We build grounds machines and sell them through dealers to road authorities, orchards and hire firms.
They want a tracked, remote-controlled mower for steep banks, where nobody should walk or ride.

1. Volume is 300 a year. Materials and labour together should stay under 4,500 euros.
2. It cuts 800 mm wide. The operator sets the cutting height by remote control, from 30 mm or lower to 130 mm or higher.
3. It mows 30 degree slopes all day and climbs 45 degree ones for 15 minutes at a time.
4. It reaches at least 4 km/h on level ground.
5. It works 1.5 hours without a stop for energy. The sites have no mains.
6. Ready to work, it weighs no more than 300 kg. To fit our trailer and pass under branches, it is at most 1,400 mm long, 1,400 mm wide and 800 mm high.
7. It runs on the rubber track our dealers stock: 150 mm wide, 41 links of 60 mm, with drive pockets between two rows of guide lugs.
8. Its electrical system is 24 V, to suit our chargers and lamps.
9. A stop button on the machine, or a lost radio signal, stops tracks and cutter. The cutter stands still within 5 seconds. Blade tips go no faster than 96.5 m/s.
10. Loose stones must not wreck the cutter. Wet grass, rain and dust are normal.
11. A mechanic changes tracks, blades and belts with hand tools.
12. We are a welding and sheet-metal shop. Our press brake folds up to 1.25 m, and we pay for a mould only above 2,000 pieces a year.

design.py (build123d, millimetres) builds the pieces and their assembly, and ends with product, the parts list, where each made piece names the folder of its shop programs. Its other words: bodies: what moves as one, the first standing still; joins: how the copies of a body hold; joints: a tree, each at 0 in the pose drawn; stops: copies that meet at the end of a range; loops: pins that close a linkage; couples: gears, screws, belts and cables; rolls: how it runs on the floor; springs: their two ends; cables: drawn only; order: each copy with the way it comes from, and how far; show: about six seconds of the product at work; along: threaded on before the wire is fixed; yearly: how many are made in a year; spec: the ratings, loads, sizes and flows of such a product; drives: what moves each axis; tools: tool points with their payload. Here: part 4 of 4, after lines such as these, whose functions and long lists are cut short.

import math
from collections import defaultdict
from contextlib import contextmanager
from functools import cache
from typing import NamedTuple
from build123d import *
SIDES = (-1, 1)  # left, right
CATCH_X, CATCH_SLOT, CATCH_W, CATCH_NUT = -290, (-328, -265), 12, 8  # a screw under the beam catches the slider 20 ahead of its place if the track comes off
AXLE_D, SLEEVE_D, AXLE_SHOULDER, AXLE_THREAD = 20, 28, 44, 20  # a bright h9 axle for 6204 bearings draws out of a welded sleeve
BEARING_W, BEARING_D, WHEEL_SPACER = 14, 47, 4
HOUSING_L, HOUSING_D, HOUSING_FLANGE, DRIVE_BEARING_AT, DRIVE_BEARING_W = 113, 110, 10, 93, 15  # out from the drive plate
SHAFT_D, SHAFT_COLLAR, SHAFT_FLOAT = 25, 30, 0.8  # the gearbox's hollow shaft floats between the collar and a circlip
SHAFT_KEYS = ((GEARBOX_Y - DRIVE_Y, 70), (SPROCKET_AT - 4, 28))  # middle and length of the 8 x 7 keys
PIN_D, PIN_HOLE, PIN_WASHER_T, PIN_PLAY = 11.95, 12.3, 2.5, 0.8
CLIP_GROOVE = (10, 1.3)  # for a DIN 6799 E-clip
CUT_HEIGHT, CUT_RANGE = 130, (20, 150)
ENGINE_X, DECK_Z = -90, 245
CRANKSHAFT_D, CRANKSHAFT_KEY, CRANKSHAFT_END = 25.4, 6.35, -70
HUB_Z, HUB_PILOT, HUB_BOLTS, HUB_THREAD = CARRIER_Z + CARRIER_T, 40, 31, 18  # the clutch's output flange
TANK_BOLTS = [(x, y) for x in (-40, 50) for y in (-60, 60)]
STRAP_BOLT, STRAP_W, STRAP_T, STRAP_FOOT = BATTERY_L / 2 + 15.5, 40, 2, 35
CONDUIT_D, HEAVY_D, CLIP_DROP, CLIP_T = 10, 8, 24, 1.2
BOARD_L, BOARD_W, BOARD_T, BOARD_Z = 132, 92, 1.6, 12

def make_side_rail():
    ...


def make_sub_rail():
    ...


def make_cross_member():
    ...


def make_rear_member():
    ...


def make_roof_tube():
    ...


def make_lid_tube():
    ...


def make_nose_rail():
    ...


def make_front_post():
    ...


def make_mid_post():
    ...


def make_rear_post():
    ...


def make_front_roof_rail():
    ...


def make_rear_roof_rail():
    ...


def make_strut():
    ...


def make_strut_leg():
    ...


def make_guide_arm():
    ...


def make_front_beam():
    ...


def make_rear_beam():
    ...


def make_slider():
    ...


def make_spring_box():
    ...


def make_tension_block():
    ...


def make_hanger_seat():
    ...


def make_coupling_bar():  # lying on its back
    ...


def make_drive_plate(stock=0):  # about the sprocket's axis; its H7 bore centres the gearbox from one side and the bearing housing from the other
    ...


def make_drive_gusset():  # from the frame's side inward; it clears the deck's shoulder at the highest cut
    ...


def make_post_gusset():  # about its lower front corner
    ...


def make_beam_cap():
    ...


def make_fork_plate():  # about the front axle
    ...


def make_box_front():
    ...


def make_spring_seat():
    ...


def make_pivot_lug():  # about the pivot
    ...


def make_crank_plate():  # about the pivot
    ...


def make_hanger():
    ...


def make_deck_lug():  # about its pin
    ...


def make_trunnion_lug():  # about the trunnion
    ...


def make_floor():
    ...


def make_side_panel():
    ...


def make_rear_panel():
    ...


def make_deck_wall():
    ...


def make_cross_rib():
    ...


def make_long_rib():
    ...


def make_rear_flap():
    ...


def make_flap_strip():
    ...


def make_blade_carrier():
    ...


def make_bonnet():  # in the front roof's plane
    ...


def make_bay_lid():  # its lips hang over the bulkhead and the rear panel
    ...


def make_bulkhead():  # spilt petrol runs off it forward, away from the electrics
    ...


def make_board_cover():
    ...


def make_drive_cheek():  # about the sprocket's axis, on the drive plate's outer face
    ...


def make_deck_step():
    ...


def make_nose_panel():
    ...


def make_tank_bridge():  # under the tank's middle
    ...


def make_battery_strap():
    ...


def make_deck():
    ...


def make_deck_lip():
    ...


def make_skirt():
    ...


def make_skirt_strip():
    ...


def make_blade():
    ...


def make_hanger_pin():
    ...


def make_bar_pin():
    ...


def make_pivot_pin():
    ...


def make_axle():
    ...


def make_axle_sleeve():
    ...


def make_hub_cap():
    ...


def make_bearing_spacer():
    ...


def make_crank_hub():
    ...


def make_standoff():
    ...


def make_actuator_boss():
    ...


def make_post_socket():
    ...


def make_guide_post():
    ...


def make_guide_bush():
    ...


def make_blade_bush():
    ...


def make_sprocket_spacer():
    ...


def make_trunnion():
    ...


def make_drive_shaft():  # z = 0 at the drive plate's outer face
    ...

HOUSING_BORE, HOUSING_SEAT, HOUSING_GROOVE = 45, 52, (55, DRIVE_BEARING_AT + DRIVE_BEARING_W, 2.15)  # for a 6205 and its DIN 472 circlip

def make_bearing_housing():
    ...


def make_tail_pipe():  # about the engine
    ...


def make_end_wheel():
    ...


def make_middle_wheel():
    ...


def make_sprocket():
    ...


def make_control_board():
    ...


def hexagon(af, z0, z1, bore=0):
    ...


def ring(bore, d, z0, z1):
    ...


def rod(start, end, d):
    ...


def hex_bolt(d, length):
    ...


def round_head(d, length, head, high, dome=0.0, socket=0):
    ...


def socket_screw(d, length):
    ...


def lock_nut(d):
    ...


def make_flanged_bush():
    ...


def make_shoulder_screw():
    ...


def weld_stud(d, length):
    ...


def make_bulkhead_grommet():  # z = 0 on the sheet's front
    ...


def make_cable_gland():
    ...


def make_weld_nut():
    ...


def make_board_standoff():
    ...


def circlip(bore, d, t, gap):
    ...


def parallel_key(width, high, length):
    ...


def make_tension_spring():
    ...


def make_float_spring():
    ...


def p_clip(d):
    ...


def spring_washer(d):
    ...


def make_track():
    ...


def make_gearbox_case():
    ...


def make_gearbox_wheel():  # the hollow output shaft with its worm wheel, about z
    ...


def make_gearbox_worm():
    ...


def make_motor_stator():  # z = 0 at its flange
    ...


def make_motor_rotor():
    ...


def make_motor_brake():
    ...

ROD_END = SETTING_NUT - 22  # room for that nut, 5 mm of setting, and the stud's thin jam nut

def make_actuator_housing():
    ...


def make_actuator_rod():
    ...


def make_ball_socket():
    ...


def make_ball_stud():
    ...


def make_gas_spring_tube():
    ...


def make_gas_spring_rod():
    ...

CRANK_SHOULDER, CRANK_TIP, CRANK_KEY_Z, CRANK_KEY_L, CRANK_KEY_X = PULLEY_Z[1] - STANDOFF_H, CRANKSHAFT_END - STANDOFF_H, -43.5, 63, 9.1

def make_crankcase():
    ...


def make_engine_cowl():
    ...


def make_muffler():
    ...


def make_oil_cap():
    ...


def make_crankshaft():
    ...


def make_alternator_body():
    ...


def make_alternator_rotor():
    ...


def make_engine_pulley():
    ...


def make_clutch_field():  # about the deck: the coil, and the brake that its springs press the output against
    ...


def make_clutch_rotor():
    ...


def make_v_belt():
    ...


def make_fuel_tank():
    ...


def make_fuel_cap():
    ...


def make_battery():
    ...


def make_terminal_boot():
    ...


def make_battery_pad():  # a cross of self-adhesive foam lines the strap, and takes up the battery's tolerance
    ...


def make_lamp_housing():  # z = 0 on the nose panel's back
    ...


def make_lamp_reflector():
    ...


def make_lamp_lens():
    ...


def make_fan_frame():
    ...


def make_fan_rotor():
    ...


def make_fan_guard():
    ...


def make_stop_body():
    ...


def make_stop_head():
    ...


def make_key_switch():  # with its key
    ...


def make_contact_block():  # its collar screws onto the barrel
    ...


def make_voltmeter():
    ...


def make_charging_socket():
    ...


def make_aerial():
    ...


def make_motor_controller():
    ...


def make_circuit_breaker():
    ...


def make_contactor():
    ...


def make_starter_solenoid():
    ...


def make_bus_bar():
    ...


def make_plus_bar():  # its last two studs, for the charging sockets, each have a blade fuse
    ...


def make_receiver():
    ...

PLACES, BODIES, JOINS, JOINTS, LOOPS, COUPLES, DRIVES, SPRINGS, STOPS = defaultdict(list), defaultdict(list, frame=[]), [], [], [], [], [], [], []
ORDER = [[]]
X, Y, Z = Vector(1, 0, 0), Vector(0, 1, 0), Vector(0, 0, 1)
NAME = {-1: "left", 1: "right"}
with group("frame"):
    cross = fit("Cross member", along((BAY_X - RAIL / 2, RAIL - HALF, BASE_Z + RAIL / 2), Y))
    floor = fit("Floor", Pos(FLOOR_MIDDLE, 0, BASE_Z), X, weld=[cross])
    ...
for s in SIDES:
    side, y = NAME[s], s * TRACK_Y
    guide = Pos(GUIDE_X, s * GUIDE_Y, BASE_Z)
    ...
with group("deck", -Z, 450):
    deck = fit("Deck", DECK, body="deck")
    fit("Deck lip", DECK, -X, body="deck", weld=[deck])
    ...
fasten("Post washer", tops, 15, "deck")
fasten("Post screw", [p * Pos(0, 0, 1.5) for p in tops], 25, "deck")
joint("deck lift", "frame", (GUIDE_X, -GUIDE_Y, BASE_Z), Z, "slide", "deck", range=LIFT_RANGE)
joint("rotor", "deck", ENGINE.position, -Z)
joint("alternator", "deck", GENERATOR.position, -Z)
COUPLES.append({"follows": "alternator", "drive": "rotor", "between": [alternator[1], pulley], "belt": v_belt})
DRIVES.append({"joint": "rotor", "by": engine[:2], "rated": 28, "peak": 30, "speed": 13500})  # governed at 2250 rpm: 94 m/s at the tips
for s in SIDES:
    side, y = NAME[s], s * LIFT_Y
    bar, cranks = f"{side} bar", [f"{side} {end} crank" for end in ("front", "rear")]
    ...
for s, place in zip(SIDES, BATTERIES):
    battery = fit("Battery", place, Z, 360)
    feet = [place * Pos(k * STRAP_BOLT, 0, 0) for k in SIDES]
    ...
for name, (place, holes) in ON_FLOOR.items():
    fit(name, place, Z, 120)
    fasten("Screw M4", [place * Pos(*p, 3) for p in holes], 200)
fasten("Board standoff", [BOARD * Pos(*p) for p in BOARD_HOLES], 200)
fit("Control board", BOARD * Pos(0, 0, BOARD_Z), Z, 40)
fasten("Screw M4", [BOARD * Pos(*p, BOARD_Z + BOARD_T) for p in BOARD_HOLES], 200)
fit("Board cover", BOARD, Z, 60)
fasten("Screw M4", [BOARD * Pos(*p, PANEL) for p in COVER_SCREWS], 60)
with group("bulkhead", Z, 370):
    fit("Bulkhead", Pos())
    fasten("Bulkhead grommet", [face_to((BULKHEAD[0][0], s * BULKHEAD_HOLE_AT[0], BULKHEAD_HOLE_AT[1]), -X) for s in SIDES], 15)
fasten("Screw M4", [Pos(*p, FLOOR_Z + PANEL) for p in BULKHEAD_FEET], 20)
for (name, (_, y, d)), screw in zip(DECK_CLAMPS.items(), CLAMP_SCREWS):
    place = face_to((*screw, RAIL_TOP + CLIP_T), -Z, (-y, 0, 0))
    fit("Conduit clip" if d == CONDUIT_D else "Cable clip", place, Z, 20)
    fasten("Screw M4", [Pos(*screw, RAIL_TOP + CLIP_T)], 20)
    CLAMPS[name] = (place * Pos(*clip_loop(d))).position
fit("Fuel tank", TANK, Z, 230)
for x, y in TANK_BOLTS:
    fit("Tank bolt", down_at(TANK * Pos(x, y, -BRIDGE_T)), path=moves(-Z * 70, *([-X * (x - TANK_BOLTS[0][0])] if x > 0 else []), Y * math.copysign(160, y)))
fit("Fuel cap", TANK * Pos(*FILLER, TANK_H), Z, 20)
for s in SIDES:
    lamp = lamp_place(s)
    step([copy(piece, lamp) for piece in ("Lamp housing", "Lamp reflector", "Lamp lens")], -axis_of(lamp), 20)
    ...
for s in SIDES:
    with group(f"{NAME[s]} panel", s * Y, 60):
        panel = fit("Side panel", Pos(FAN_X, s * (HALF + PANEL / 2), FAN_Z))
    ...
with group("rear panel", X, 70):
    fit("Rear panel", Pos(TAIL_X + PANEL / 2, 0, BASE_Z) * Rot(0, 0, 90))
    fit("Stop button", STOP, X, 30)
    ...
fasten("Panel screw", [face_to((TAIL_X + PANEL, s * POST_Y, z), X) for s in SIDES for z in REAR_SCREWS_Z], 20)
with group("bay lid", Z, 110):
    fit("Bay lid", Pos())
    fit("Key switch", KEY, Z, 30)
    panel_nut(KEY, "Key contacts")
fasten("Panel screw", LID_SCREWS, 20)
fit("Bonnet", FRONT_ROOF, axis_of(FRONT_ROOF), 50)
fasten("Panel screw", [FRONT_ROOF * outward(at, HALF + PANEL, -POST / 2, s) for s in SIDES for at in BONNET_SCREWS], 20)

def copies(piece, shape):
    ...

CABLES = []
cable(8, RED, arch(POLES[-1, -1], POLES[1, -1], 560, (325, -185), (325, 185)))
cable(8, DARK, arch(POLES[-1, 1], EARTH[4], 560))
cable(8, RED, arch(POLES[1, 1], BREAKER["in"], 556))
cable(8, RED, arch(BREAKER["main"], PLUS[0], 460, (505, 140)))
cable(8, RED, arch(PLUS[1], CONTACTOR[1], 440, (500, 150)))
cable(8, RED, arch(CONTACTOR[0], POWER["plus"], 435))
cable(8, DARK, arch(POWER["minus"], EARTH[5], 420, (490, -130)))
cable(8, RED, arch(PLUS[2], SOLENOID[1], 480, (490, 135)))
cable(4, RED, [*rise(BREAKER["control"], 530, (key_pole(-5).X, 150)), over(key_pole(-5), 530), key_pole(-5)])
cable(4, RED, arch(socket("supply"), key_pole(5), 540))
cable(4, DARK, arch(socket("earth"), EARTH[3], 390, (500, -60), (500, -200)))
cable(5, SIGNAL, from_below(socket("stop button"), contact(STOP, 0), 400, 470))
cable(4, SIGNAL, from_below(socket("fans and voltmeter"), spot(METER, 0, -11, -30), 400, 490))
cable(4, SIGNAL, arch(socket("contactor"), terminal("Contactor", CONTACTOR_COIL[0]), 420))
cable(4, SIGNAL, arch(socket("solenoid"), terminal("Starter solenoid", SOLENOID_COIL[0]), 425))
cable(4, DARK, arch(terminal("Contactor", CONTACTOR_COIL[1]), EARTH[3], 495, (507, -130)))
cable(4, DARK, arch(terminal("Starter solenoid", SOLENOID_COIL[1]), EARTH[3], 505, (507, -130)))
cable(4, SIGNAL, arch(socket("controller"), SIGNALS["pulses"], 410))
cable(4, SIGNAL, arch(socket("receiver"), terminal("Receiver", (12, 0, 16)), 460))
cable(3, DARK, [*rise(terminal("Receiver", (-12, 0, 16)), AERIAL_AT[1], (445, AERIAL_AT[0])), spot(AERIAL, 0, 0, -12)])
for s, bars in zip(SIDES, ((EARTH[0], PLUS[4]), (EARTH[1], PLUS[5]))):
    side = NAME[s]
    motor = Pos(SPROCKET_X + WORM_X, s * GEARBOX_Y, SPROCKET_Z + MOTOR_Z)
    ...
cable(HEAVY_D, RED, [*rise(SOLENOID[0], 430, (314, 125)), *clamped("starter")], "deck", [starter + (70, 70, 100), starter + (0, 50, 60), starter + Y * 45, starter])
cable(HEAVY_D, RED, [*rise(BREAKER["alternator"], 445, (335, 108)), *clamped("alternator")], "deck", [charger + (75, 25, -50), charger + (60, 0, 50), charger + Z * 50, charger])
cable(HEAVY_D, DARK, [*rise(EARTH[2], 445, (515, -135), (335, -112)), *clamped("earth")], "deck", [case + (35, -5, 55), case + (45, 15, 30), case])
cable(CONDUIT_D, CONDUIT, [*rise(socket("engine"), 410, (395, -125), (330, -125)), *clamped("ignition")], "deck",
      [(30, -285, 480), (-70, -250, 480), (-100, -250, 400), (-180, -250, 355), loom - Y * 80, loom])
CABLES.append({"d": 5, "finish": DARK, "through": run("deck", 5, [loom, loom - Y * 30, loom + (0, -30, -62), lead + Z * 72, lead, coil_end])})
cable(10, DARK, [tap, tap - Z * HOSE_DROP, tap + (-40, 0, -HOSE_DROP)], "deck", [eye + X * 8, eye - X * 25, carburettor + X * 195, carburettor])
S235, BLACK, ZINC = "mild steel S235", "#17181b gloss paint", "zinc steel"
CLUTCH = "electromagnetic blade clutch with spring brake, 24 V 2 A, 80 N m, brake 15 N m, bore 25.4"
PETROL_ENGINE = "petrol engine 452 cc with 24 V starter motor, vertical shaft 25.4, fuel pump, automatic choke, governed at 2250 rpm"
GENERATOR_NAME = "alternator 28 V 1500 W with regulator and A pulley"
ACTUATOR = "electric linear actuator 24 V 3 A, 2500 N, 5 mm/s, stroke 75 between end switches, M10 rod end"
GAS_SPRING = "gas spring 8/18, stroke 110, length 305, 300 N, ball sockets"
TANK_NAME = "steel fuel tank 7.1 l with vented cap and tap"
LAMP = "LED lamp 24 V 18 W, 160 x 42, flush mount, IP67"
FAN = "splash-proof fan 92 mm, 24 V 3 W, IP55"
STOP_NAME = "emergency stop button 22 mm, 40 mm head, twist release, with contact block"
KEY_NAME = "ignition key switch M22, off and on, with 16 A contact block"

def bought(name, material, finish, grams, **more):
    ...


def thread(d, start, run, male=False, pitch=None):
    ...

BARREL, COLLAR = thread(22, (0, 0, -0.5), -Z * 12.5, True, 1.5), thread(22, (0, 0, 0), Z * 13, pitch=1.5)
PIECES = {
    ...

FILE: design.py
    "Crankshaft": bought(PETROL_ENGINE, "forged steel", "steel", 1400, threads=[thread(11.11, (0, 0, CRANK_TIP), Z * 30, pitch=1.27)]),
    "Engine cowl": bought(PETROL_ENGINE, "PP", "#202124 plastic", 1900),
    "Muffler": bought(PETROL_ENGINE, "steel", "black paint", 2000),
    "Oil cap": bought(PETROL_ENGINE, "PA6", "yellow plastic", 30),
    "Alternator body": bought(GENERATOR_NAME, "aluminium and copper", "cast aluminium", 3500),
    "Alternator rotor": bought(GENERATOR_NAME, "steel", "zinc steel", 800),
    "Engine pulley": bought("V-pulley section A, 140 pitch, bore 25.4 with keyway", "aluminium", "aluminium", 850),
    "V-belt": bought("link V-belt A, 13 x 8, inside length 800", "rubber", "black rubber", 110),
    "Clutch field": bought(CLUTCH, "steel and copper", ZINC, 1700),
    "Clutch rotor": bought(CLUTCH, "steel", ZINC, 2600, threads=[thread(10, (k * HUB_BOLTS, 0, HUB_Z), Z * HUB_THREAD) for k in SIDES]),
    "Actuator housing": bought(ACTUATOR, "aluminium and zinc", "aluminium", 900),
    "Actuator rod": bought(ACTUATOR, "stainless steel", "chrome", 250, threads=[thread(10, (-ROD_END, 0, 0), X * 22)]),
    "Ball stud": bought(GAS_SPRING, "steel", ZINC, 9, threads=[thread(6, (0, 0, 0), -Z * 12, True)]),
    "Ball socket": bought(GAS_SPRING, "steel", ZINC, 18),
    "Gas spring tube": bought(GAS_SPRING, S235, "black paint", 90),
    "Gas spring rod": bought(GAS_SPRING, "steel C35", "blackened steel", 56),
    "Fuel tank": bought(TANK_NAME, "steel", "#d81e28 paint", 2000, threads=[thread(6, (*p, 0), Z * 13) for p in TANK_BOLTS]),
    "Fuel cap": bought(TANK_NAME, "PA6", "black plastic", 60),
    "Battery": bought("sealed lead traction battery 12 V 40 Ah, 222 x 106 x 172", "lead and ABS", "#1d6f76 plastic", 11000),
    "Terminal boot": bought("battery terminal boot 16, for cable 8", "rubber EPDM", "red rubber", 6),
    "Motor controller": bought("two-channel brushless servo controller 24 V, 2 x 60 A, with field weakening, encoder and thermistor inputs and brake outputs, potted, IP67", "aluminium", "black anodised aluminium", 1500),
    "Strap spacer": bought("round spacer M6 x 35, bore 6.4, outside 12, aluminium", "aluminium", "aluminium", 7.6),
    "Circuit breaker": bought("DC circuit breakers 125 A, 63 A and 16 A on a common input, with foot, IP67", "PA6", "white plastic", 370),
    "Contactor": bought("sealed DC contactor 24 V coil, 200 A", "PBT and copper", "black plastic", 350),
    "Starter solenoid": bought("starter solenoid 24 V 150 A", "steel", "brass", 220),
    "Earth bar": bought("bus bar 6 x M6, 150 A, black", "brass in PA6", "black plastic", 130),
    "Plus bar": bought("bus bar 4 x M6, 150 A, and two studs on 15 A blade fuses, red", "brass in PA6", "red plastic", 130),
    "Receiver": bought("radio receiver 2.4 GHz 5 V, serial output, with failsafe, IP67, paired with its 6-channel hand transmitter as a set", "ABS", "black plastic", 20),
    "Board standoff": bought("hexagon standoff M4 x 12, male and female", "brass", "nickel", 3.5, threads=[thread(4, (0, 0, 0), -Z * 6, True), thread(4, (0, 0, BOARD_Z), -Z * 9)]),
    "Bulkhead grommet": bought("rubber grommet for hole 32, bore 26, sheet 1.5", "rubber NBR", "black rubber", 3),
    "Cable gland": bought("cable gland M12 x 1.5, for cable 3 to 6.5, IP68", "PA6", "black plastic", 3, threads=[thread(12, (0, 0, 0), -Z * 9, True, 1.5)]),
    "Gland nut": bought("cable gland lock nut M12 x 1.5", "PA6", "black plastic", 0.7, threads=[thread(12, (0, 0, 0), Z * 5, pitch=1.5)]),
    "Lamp housing": bought(LAMP, "aluminium A380", "black paint", 230),
    "Lamp reflector": bought(LAMP, "PC", "#eeeeea plastic", 25),
    "Lamp lens": bought(LAMP, "PC", "clear", 15),
    "Fan frame": bought(FAN, "pbt, glass-filled", "black plastic", 50),
    "Fan rotor": bought(FAN, "pbt, glass-filled", "dark grey plastic", 34),
    "Fan guard": bought("wire finger guard 92 mm", "steel", "chrome", 20),
    "Charging socket": bought("charging socket 24 V 10 A with flap, M22", "PA6", "orange plastic", 30, threads=[BARREL]),
    "Stop button": bought(STOP_NAME, "PA6", "yellow plastic", 14, threads=[BARREL, thread(8, (0, 0, 11), -Z * 11)]),
    "Stop button head": bought(STOP_NAME, "PA6", "red plastic", 14, threads=[thread(8, (0, 0, 11), -Z * 8, True)]),
    "Key switch": bought(KEY_NAME, "zinc", "chrome", 36, threads=[BARREL]),
    "Stop contacts": bought(STOP_NAME, "PA6", "grey plastic", 32, threads=[COLLAR]),
    "Key contacts": bought(KEY_NAME, "PA6", "grey plastic", 32, threads=[COLLAR]),
    "Voltmeter": bought("panel voltmeter 22 mm, 5 to 60 V DC", "PC", "black plastic", 18, threads=[BARREL]),
    "Panel nut": bought("panel nut M22 x 1.5", "PA6", "grey plastic", 3, threads=[thread(22, (0, 0, 0), Z * 4.4, pitch=1.5)]),
    "Aerial": bought("puck aerial 2.4 GHz, M12 stud", "ASA", "black plastic", 35, threads=[thread(12, (0, 0, 0), -Z * 12, True)]),
    "Conduit clip": bought("P-clip 10 mm", "PA6", "black plastic", 2),
    "Cable clip": bought("P-clip 8 mm", "PA6", "black plastic", 2),
    "Battery pad": bought("self-adhesive foam tape 36 x 6, laid crosswise", "foam", "black rubber", 9),
    "Spring washer M8": bought("spring lock washer M8, DIN 127 B, 8.1 x 14.8 x 2", "spring steel", ZINC, 1.8),
    "Spring washer M10": bought("spring lock washer M10, DIN 127 B, 10.2 x 18.1 x 2.2", "spring steel", ZINC, 2.9),
    "Spring washer M12": bought("spring lock washer M12, DIN 127 B, 12.2 x 21.1 x 2.5", "spring steel", ZINC, 4.4),
    "Lamp stud": bought("weld stud M5 x 12, ISO 13918 PT", S235, "copper plated steel", 1.6, threads=[thread(5, (0, 0, 2), Z * 10, True)]),
    "Fan stud": bought("weld stud M4 x 35, ISO 13918 PT", S235, "copper plated steel", 3, threads=[thread(4, (0, 0, 2), Z * 33, True)]),
    "Clutch stud": bought("plain weld stud 8 x 16, ISO 13918 US", S235, "copper plated steel", 6),
    "Catch nut": bought("hexagon weld nut M10, DIN 929", S235, BLACK, 9.5, threads=[thread(10, (0, 0, CATCH_NUT), -Z * (CATCH_NUT + 1.1))]),
    "Bush circlip": bought("shaft circlip DIN 471 30 x 1.5, groove 28.6 x 1.6", "spring steel", "blackened steel", 3.2, flexible=True),
    "Shaft circlip": bought("shaft circlip DIN 471 25 x 1.2, groove 23.9 x 1.3", "spring steel", "blackened steel", 1.9, flexible=True),
    "Bearing circlip": bought("bore circlip DIN 472 52 x 2, groove 55 x 2.15", "spring steel", "blackened steel", 8.8, flexible=True),
    "Gearbox key": bought("parallel key DIN6885 A 8 x 7 x 70, steel C45", "steel C45", "bright steel", 30),
    "Sprocket key": bought("parallel key DIN6885 A 8 x 7 x 28, steel C45", "steel C45", "bright steel", 11),
    "Crankshaft key": bought("parallel key 1/4 x 1/4 x 2 1/2 inch", "steel C45", "bright steel", 20),
    "Sprocket washer": bought("shaft end washer M8, 40 x 4, zinc steel", "steel C45", ZINC, 38),
    "Post washer": bought("large or penny washer M8, 30 x 1.5, zinc steel", "mild steel", ZINC, 8),
    "Crankshaft bolt": bought("hexagon bolt 7/16-20 UNF x 1 1/2, grade 8", "alloy steel", ZINC, 41, threads=[thread(11.11, (0, 0, -6.1), -Z * 32, True, 1.27)]),
    "Crank bush": bought("flanged composite bush 12 x 14 x 12, flange 20", "mild steel strip with sintered bronze and PTFE lining", "tin-plated steel", 4.9),
    "Shoulder screw": bought("shoulder screw 10 x 40, M8, ISO 7379, 12.9", "alloy steel 12.9", "blackened steel", 39, threads=[thread(8, (0, 0, -2.8), -Z * 10.2, True)]),
    "Tension rod": {"bought": "ROD M16x280"},
    "Tension nut": {"bought": "ISO4032 M16"},
    "Tension washer": {"bought": "ISO7089 M16"},
    "Hub screw": {"bought": "ISO4762 M10x20", "finish": "blackened steel"},
    "Motor screw": {"bought": "ISO4762 M8x25"},
    "Housing screw": {"bought": "ISO4762 M8x35"},
    "Catch screw": {"bought": "ISO4017 M10x20"},
    "Sprocket bolt": {"bought": "ISO4017 M8x20"},
    "Post bolt": {"bought": "ISO4017 M12x25"},
    "Engine bolt": {"bought": "ISO4017 M10x60"},
    "Alternator bolt": {"bought": "ISO4017 M10x75"},
    "Washer M10": {"bought": "ISO7089 M10"},
    "Washer M12": {"bought": "ISO7089 M12"},
    "Pin washer": {"bought": "ISO7089 M12"},
    "E-clip": {"bought": "DIN6799 10"},
    "Washer M8": {"bought": "ISO7089 M8"},
    "Lock nut M4": {"bought": "ISO10511 M4"},
    "Lock nut M5": {"bought": "ISO7040 M5"},
    "Lock nut M6": {"bought": "ISO7040 M6"},
    "Lock nut M8": {"bought": "ISO7040 M8"},
    "Lock nut M10": {"bought": "ISO7040 M10"},
    "Carrier bolt": {"bought": "ISO4017 M10x25"},
    "Blade bolt": {"bought": "ISO4017 M12x20"},
    "Skirt screw": {"bought": "ISO7380 M8x25", "finish": ZINC},
    "Post screw": {"bought": "ISO7380 M8x16"},
    "Actuator stud": {"bought": "ROD M10x150"},
    "Stud nut": {"bought": "ISO4035 M10"},
    "Bolt M6": {"bought": "ISO4017 M6x50"},
    "Tank bolt": {"bought": "ISO4017 M6x12"},
    "Screw M4": {"bought": "ISO7045 M4x8"},
    "Panel screw": {"bought": "TAPPING 4.8x13"},
    "Aerial nut": {"bought": "ISO4035 M12"},
}

if __name__ == "__main__":
    assembly = Compound(children=[
        *copies("Cross member", make_cross_member()),  # Cross member
        *copies("Floor", make_floor()),  # Floor
        *copies("Rear member", make_rear_member()),  # Rear member
        *copies("Tank bridge", make_tank_bridge()),  # Tank bridge
        *copies("Side rail", make_side_rail()),  # Side rail
        *copies("Front post", make_front_post()),  # Front post
        *copies("Nose rail", make_nose_rail()),  # Nose rail
        *copies("Rear post", make_rear_post()),  # Rear post
        *copies("Axle sleeve", make_axle_sleeve()),  # Axle sleeve
        *copies("Drive gusset", make_drive_gusset()),  # Drive gusset
        *copies("Drive cheek", make_drive_cheek()),  # Drive cheek
        *copies("Mid post", make_mid_post()),  # Mid post
        *copies("Post gusset", make_post_gusset()),  # Post gusset
        *copies("Actuator boss", make_actuator_boss()),  # Actuator boss
        *copies("Rear roof rail", make_rear_roof_rail()),  # Rear roof rail
        *copies("Front roof rail", make_front_roof_rail()),  # Front roof rail
        *copies("Pivot lug", make_pivot_lug()),  # Pivot lug
        *copies("Roof tube", make_roof_tube()),  # Roof tube
        *copies("Lid tube", make_lid_tube()),  # Lid tube
        *copies("Sub rail", make_sub_rail()),  # Sub rail
        *copies("Guide arm", make_guide_arm()),  # Guide arm
        *copies("Strut", make_strut()),  # Strut
        *copies("Strut leg", make_strut_leg()),  # Strut leg
        *copies("Front beam", make_front_beam()),  # Front beam
        *copies("Beam cap", make_beam_cap()),  # Beam cap
        *copies("Rear beam", make_rear_beam()),  # Rear beam
        *copies("Tension block", make_tension_block()),  # Tension block
        *copies("Slider", make_slider()),  # Slider
        *copies("Fork plate", make_fork_plate()),  # Fork plate
        *copies("Box front", make_box_front()),  # Box front
        *copies("Spring seat", make_spring_seat()),  # Spring seat
        *copies("Spring box", make_spring_box()),  # Spring box
        *copies("Deck lip", make_deck_lip()),  # Deck lip
        *copies("Deck wall", make_deck_wall()),  # Deck wall
        *copies("Deck step", make_deck_step()),  # Deck step
        *copies("Cross rib", make_cross_rib()),  # Cross rib
        *copies("Long rib", make_long_rib()),  # Long rib
        *copies("Tail pipe", make_tail_pipe()),  # Tail pipe
        *copies("Hanger seat", make_hanger_seat()),  # Hanger seat
        *copies("Deck lug", make_deck_lug()),  # Deck lug
        *copies("Standoff", make_standoff()),  # Standoff
        *copies("Post socket", make_post_socket()),  # Post socket
        *copies("Blade carrier", make_blade_carrier()),  # Blade carrier
        *copies("Skirt strip", make_skirt_strip()),  # Skirt strip
        *copies("Flap strip", make_flap_strip()),  # Flap strip
        *copies("Crank plate", make_crank_plate()),  # Crank plate
        *copies("Crank hub", make_crank_hub()),  # Crank hub
        *copies("Hanger", make_hanger()),  # Hanger
        *copies("Coupling bar", make_coupling_bar()),  # Coupling bar
        *copies("Trunnion lug", make_trunnion_lug()),  # Trunnion lug
        *copies("Battery strap", make_battery_strap()),  # Battery strap
        *copies("Nose panel", make_nose_panel()),  # Nose panel
        *copies("Side panel", make_side_panel()),  # Side panel
        *copies("Rear panel", make_rear_panel()),  # Rear panel
        *copies("Bonnet", make_bonnet()),  # Bonnet
        *copies("Bay lid", make_bay_lid()),  # Bay lid
        *copies("Bulkhead", make_bulkhead()),  # Bulkhead
        *copies("Board cover", make_board_cover()),  # Board cover
        *copies("Drive plate", make_drive_plate()),  # Drive plate
        *copies("Deck", make_deck()),  # Deck
        *copies("Axle", make_axle()),  # Axle
        *copies("Guide bush", make_guide_bush()),  # Guide bush
        *copies("End wheel", make_end_wheel()),  # End wheel
        *copies("Middle wheel", make_middle_wheel()),  # Middle wheel
        *copies("Bearing spacer", make_bearing_spacer()),  # Bearing spacer
        *copies("Hub cap", make_hub_cap()),  # Hub cap
        *copies("Sprocket spacer", make_sprocket_spacer()),  # Sprocket spacer
        *copies("Trunnion", make_trunnion()),  # Trunnion
        *copies("Hanger pin", make_hanger_pin()),  # Hanger pin
        *copies("Bar pin", make_bar_pin()),  # Bar pin
        *copies("Pivot pin", make_pivot_pin()),  # Pivot pin
        *copies("Bearing housing", make_bearing_housing()),  # Bearing housing
        *copies("Drive shaft", make_drive_shaft()),  # Drive shaft
        *copies("Blade bush", make_blade_bush()),  # Blade bush
        *copies("Sprocket", make_sprocket()),  # Sprocket
        *copies("Guide post", make_guide_post()),  # Guide post
        *copies("Blade", make_blade()),  # Blade
        *copies("Skirt", make_skirt()),  # Skirt
        *copies("Rear flap", make_rear_flap()),  # Rear flap
        *copies("Control board", make_control_board()),  # Control board
        *copies("Track", make_track()),  # Track
        *copies("Tension spring", make_tension_spring()),  # Tension spring
        *copies("Float spring", make_float_spring()),  # Float spring
        *copies("Wheel bearing outer", ring(28.7, BEARING_D, 0, BEARING_W)),  # Wheel bearing outer
        *copies("Wheel bearing inner", ring(AXLE_D, 28.6, 0, BEARING_W)),  # Wheel bearing inner
        *copies("Drive bearing outer", ring(33.7, HOUSING_SEAT, 0, DRIVE_BEARING_W)),  # Drive bearing outer
        *copies("Drive bearing inner", ring(SHAFT_D, 33.6, 0, DRIVE_BEARING_W)),  # Drive bearing inner
        *copies("Gearbox case", make_gearbox_case()),  # Gearbox case
        *copies("Gearbox wheel", make_gearbox_wheel()),  # Gearbox wheel
        *copies("Gearbox worm", make_gearbox_worm()),  # Gearbox worm
        *copies("Motor stator", make_motor_stator()),  # Motor stator
        *copies("Motor rotor", make_motor_rotor()),  # Motor rotor
        *copies("Motor brake", make_motor_brake()),  # Motor brake
        *copies("Crankcase", make_crankcase()),  # Crankcase
        *copies("Crankshaft", make_crankshaft()),  # Crankshaft
        *copies("Engine cowl", make_engine_cowl()),  # Engine cowl
        *copies("Muffler", make_muffler()),  # Muffler
        *copies("Oil cap", make_oil_cap()),  # Oil cap
        *copies("Alternator body", make_alternator_body()),  # Alternator body
        *copies("Alternator rotor", make_alternator_rotor()),  # Alternator rotor
        *copies("Engine pulley", make_engine_pulley()),  # Engine pulley
        *copies("V-belt", make_v_belt()),  # V-belt
        *copies("Clutch field", make_clutch_field()),  # Clutch field
        *copies("Clutch rotor", make_clutch_rotor()),  # Clutch rotor
        *copies("Actuator housing", make_actuator_housing()),  # Actuator housing
        *copies("Actuator rod", make_actuator_rod()),  # Actuator rod
        *copies("Ball stud", make_ball_stud()),  # Ball stud
        *copies("Ball socket", make_ball_socket()),  # Ball socket
        *copies("Gas spring tube", make_gas_spring_tube()),  # Gas spring tube
        *copies("Gas spring rod", make_gas_spring_rod()),  # Gas spring rod
        *copies("Fuel tank", make_fuel_tank()),  # Fuel tank
        *copies("Fuel cap", make_fuel_cap()),  # Fuel cap
        *copies("Battery", make_battery()),  # Battery
        *copies("Terminal boot", make_terminal_boot()),  # Terminal boot
        *copies("Motor controller", make_motor_controller()),  # Motor controller
        *copies("Strap spacer", ring(6.4, 12, 0, STRAP_FOOT)),  # Strap spacer
        *copies("Circuit breaker", make_circuit_breaker()),  # Circuit breaker
        *copies("Contactor", make_contactor()),  # Contactor
        *copies("Starter solenoid", make_starter_solenoid()),  # Starter solenoid
        *copies("Earth bar", make_bus_bar()),  # Earth bar
        *copies("Plus bar", make_plus_bar()),  # Plus bar
        *copies("Receiver", make_receiver()),  # Receiver
        *copies("Board standoff", make_board_standoff()),  # Board standoff
        *copies("Bulkhead grommet", make_bulkhead_grommet()),  # Bulkhead grommet
        *copies("Cable gland", make_cable_gland()),  # Cable gland
        *copies("Gland nut", hexagon(17, 0, 5, 12)),  # Gland nut
        *copies("Lamp housing", make_lamp_housing()),  # Lamp housing
        *copies("Lamp reflector", make_lamp_reflector()),  # Lamp reflector
        *copies("Lamp lens", make_lamp_lens()),  # Lamp lens
        *copies("Fan frame", make_fan_frame()),  # Fan frame
        *copies("Fan rotor", make_fan_rotor()),  # Fan rotor
        *copies("Fan guard", make_fan_guard()),  # Fan guard
        *copies("Charging socket", make_charging_socket()),  # Charging socket
        *copies("Stop button", make_stop_body()),  # Stop button
        *copies("Stop button head", make_stop_head()),  # Stop button head
        *copies("Key switch", make_key_switch()),  # Key switch
        *copies("Stop contacts", make_contact_block()),  # Stop contacts
        *copies("Key contacts", make_contact_block()),  # Key contacts
        *copies("Voltmeter", make_voltmeter()),  # Voltmeter
        *copies("Panel nut", ring(22, 29, 0, 4.4)),  # Panel nut
        *copies("Aerial", make_aerial()),  # Aerial
        *copies("Conduit clip", p_clip(CONDUIT_D)),  # Conduit clip
        *copies("Cable clip", p_clip(HEAVY_D)),  # Cable clip
        *copies("Battery pad", make_battery_pad()),  # Battery pad
        *copies("Spring washer M8", spring_washer(8)),  # Spring washer M8
        *copies("Spring washer M10", spring_washer(10)),  # Spring washer M10
        *copies("Spring washer M12", spring_washer(12)),  # Spring washer M12
        *copies("Lamp stud", weld_stud(5, 12)),  # Lamp stud
        *copies("Fan stud", weld_stud(4, 35)),  # Fan stud
        *copies("Clutch stud", weld_stud(8, 16)),  # Clutch stud
        *copies("Catch nut", make_weld_nut()),  # Catch nut
        *copies("Bush circlip", circlip(28.6, 35.6, 1.5, 4.2)),  # Bush circlip
        *copies("Shaft circlip", circlip(23.9, 29.9, 1.2, 3.6)),  # Shaft circlip
        *copies("Bearing circlip", circlip(45.6, 55, 2, 7.6)),  # Bearing circlip
        *copies("Gearbox key", parallel_key(8, 7, SHAFT_KEYS[0][1])),  # Gearbox key
        *copies("Sprocket key", parallel_key(8, 7, SHAFT_KEYS[1][1])),  # Sprocket key
        *copies("Crankshaft key", parallel_key(CRANKSHAFT_KEY, CRANKSHAFT_KEY, CRANK_KEY_L)),  # Crankshaft key
        *copies("Sprocket washer", ring(8.4, 40, 0, 4)),  # Sprocket washer
        *copies("Post washer", ring(8.4, 30, 0, 1.5)),  # Post washer
        *copies("Crankshaft bolt", hex_bolt(11.11, 38.1)),  # Crankshaft bolt
        *copies("Crank bush", make_flanged_bush()),  # Crank bush
        *copies("Shoulder screw", make_shoulder_screw()),  # Shoulder screw
        *copies("Tension rod", rod((0, 0, 0), (0, 0, -280), 16)),  # Tension rod
        *copies("Tension nut", hexagon(24, 0, 14.8, 16)),  # Tension nut
        *copies("Tension washer", ring(17, 30, 0, 3)),  # Tension washer
        *copies("Hub screw", socket_screw(10, 20)),  # Hub screw
        *copies("Motor screw", socket_screw(8, 25)),  # Motor screw
        *copies("Housing screw", socket_screw(8, 35)),  # Housing screw
        *copies("Catch screw", hex_bolt(10, 20)),  # Catch screw
        *copies("Sprocket bolt", hex_bolt(8, 20)),  # Sprocket bolt
        *copies("Post bolt", hex_bolt(12, 25)),  # Post bolt
        *copies("Engine bolt", hex_bolt(10, 60)),  # Engine bolt
        *copies("Alternator bolt", hex_bolt(10, 75)),  # Alternator bolt
        *copies("Washer M10", ring(10.5, 20, 0, 2)),  # Washer M10
        *copies("Washer M12", ring(13, 24, 0, 2.5)),  # Washer M12
        *copies("Pin washer", ring(13, 24, 0, PIN_WASHER_T)),  # Pin washer
        *copies("E-clip", circlip(CLIP_GROOVE[0], 20, 1.2, 8.3)),  # E-clip

        *copies("Washer M8", ring(8.4, 16, 0, 1.6)),  # Washer M8
        *copies("Lock nut M4", lock_nut(4)),  # Lock nut M4
        *copies("Lock nut M5", lock_nut(5)),  # Lock nut M5
        *copies("Lock nut M6", lock_nut(6)),  # Lock nut M6
        *copies("Lock nut M8", lock_nut(8)),  # Lock nut M8
        *copies("Lock nut M10", lock_nut(10)),  # Lock nut M10
        *copies("Carrier bolt", hex_bolt(10, 25)),  # Carrier bolt
        *copies("Blade bolt", hex_bolt(12, 20)),  # Blade bolt
        *copies("Skirt screw", round_head(8, 25, 14, 4.4, 4.2, 5)),  # Skirt screw
        *copies("Post screw", round_head(8, 16, 14, 4.4, 4.2, 5)),  # Post screw
        *copies("Actuator stud", rod((0, 0, 0), (0, 0, -150), 10)),  # Actuator stud
        *copies("Stud nut", hexagon(16, 0, 5, 10)),  # Stud nut
        *copies("Bolt M6", hex_bolt(6, 50)),  # Bolt M6
        *copies("Tank bolt", hex_bolt(6, 12)),  # Tank bolt
        *copies("Screw M4", round_head(4, 8, 8, 3.1, 1.6)),  # Screw M4
        *copies("Panel screw", round_head(4.8, 13, 9.1, 3.9, 1.5)),  # Panel screw
        *copies("Aerial nut", hexagon(18, 0, 6, 12)),  # Aerial nut
    ])

product = {
    "name": "Tracked remote-controlled slope mower",
    "yearly": 300,
    "pieces": PIECES,
    "bodies": BODIES,
    "joins": JOINS,
    "joints": JOINTS,
    "loops": LOOPS,
    "couples": COUPLES,
    "stops": STOPS,
    "springs": SPRINGS,
    "drives": DRIVES,
    "rolls": {"along": tuple(-X), "wheels": [[f"{NAME[s]} track", f"Sprocket-{n + 1}"] for n, s in enumerate(SIDES)]},
    # Supply: two 12 V 40 Ah batteries in series, charged by the 28 V 54 A alternator or through a charging socket (10 A, on a 15 A fuse).
    #   24 V 125 A: battery, main breaker, plus bar; from there the contactor and the motor controller (40 A rated and 60 A peak in each motor), and the starter solenoid.
    #   28 V 63 A: the alternator has a breaker of its own to the battery, so the main breaker isolates the drives from both.
    #   Starter, alternator and clutch return through the engine's earth cable; solenoid and contactor coils through the earth bar.
    #   24 V 16 A: breaker, key switch, control board. The board's 5 V 1 A converter feeds its processor, its tilt sensor and the receiver.
    #   Tilt: at 35 degrees the board halts the tracks until it has held the lower relay for 20 s; above that angle it keeps the raise relay open.
    #   Track motors: three phase cores, encoder with thermistor, and 24 V brake each on a cable from the controller, which takes two pulse signals from the board.
    #   Lift actuators (2 x 3 A): the board's 30 A raise and lower relays. Clutch (2 A), lamps (2 x 0.75 A), solenoid (2 A) and contactor (0.4 A): a relay each.
    #   Fans and voltmeter: the board's 24 V. Engine: a relay earths its ignition until it is pulled in.
    #   The stop button drops all relays, and a 30 A relay ahead of their contacts: the contactor opens, the brakes of tracks and cutter close, lift and engine stop.
    #   A lost radio signal stops the same.
    "cables": CABLES,
    "order": ORDER[0],
    "show": [{"light": True, "move": {"left lift": -50, "right lift": -50, "rotor": 540}, "seconds": 1.5},
             {"light": True, "move": {"roll": 600, "rotor": 2160}, "seconds": 2.5, "steady": True},
             {"move": {"left lift": 0, "right lift": 0, "roll": 0, "rotor": 2880}, "seconds": 2}],
    "tools": [{"on": "Blade carrier-1", "at": (ENGINE_X, 0, CUT_HEIGHT), "payload_kg": 0}],  # it carries no load
    "spec": {"grams": 274000, "volts": 24,
             "work": [{"drive": "left lift", "by": "motor", "out": "deck lift", "travel": CUT_RANGE[1] - CUT_RANGE[0], "newtons": 440, "rated": 2500}],  # half the deck's weight
             "loads": [{"joint": "left track", "newton_metres": 140}]},
}
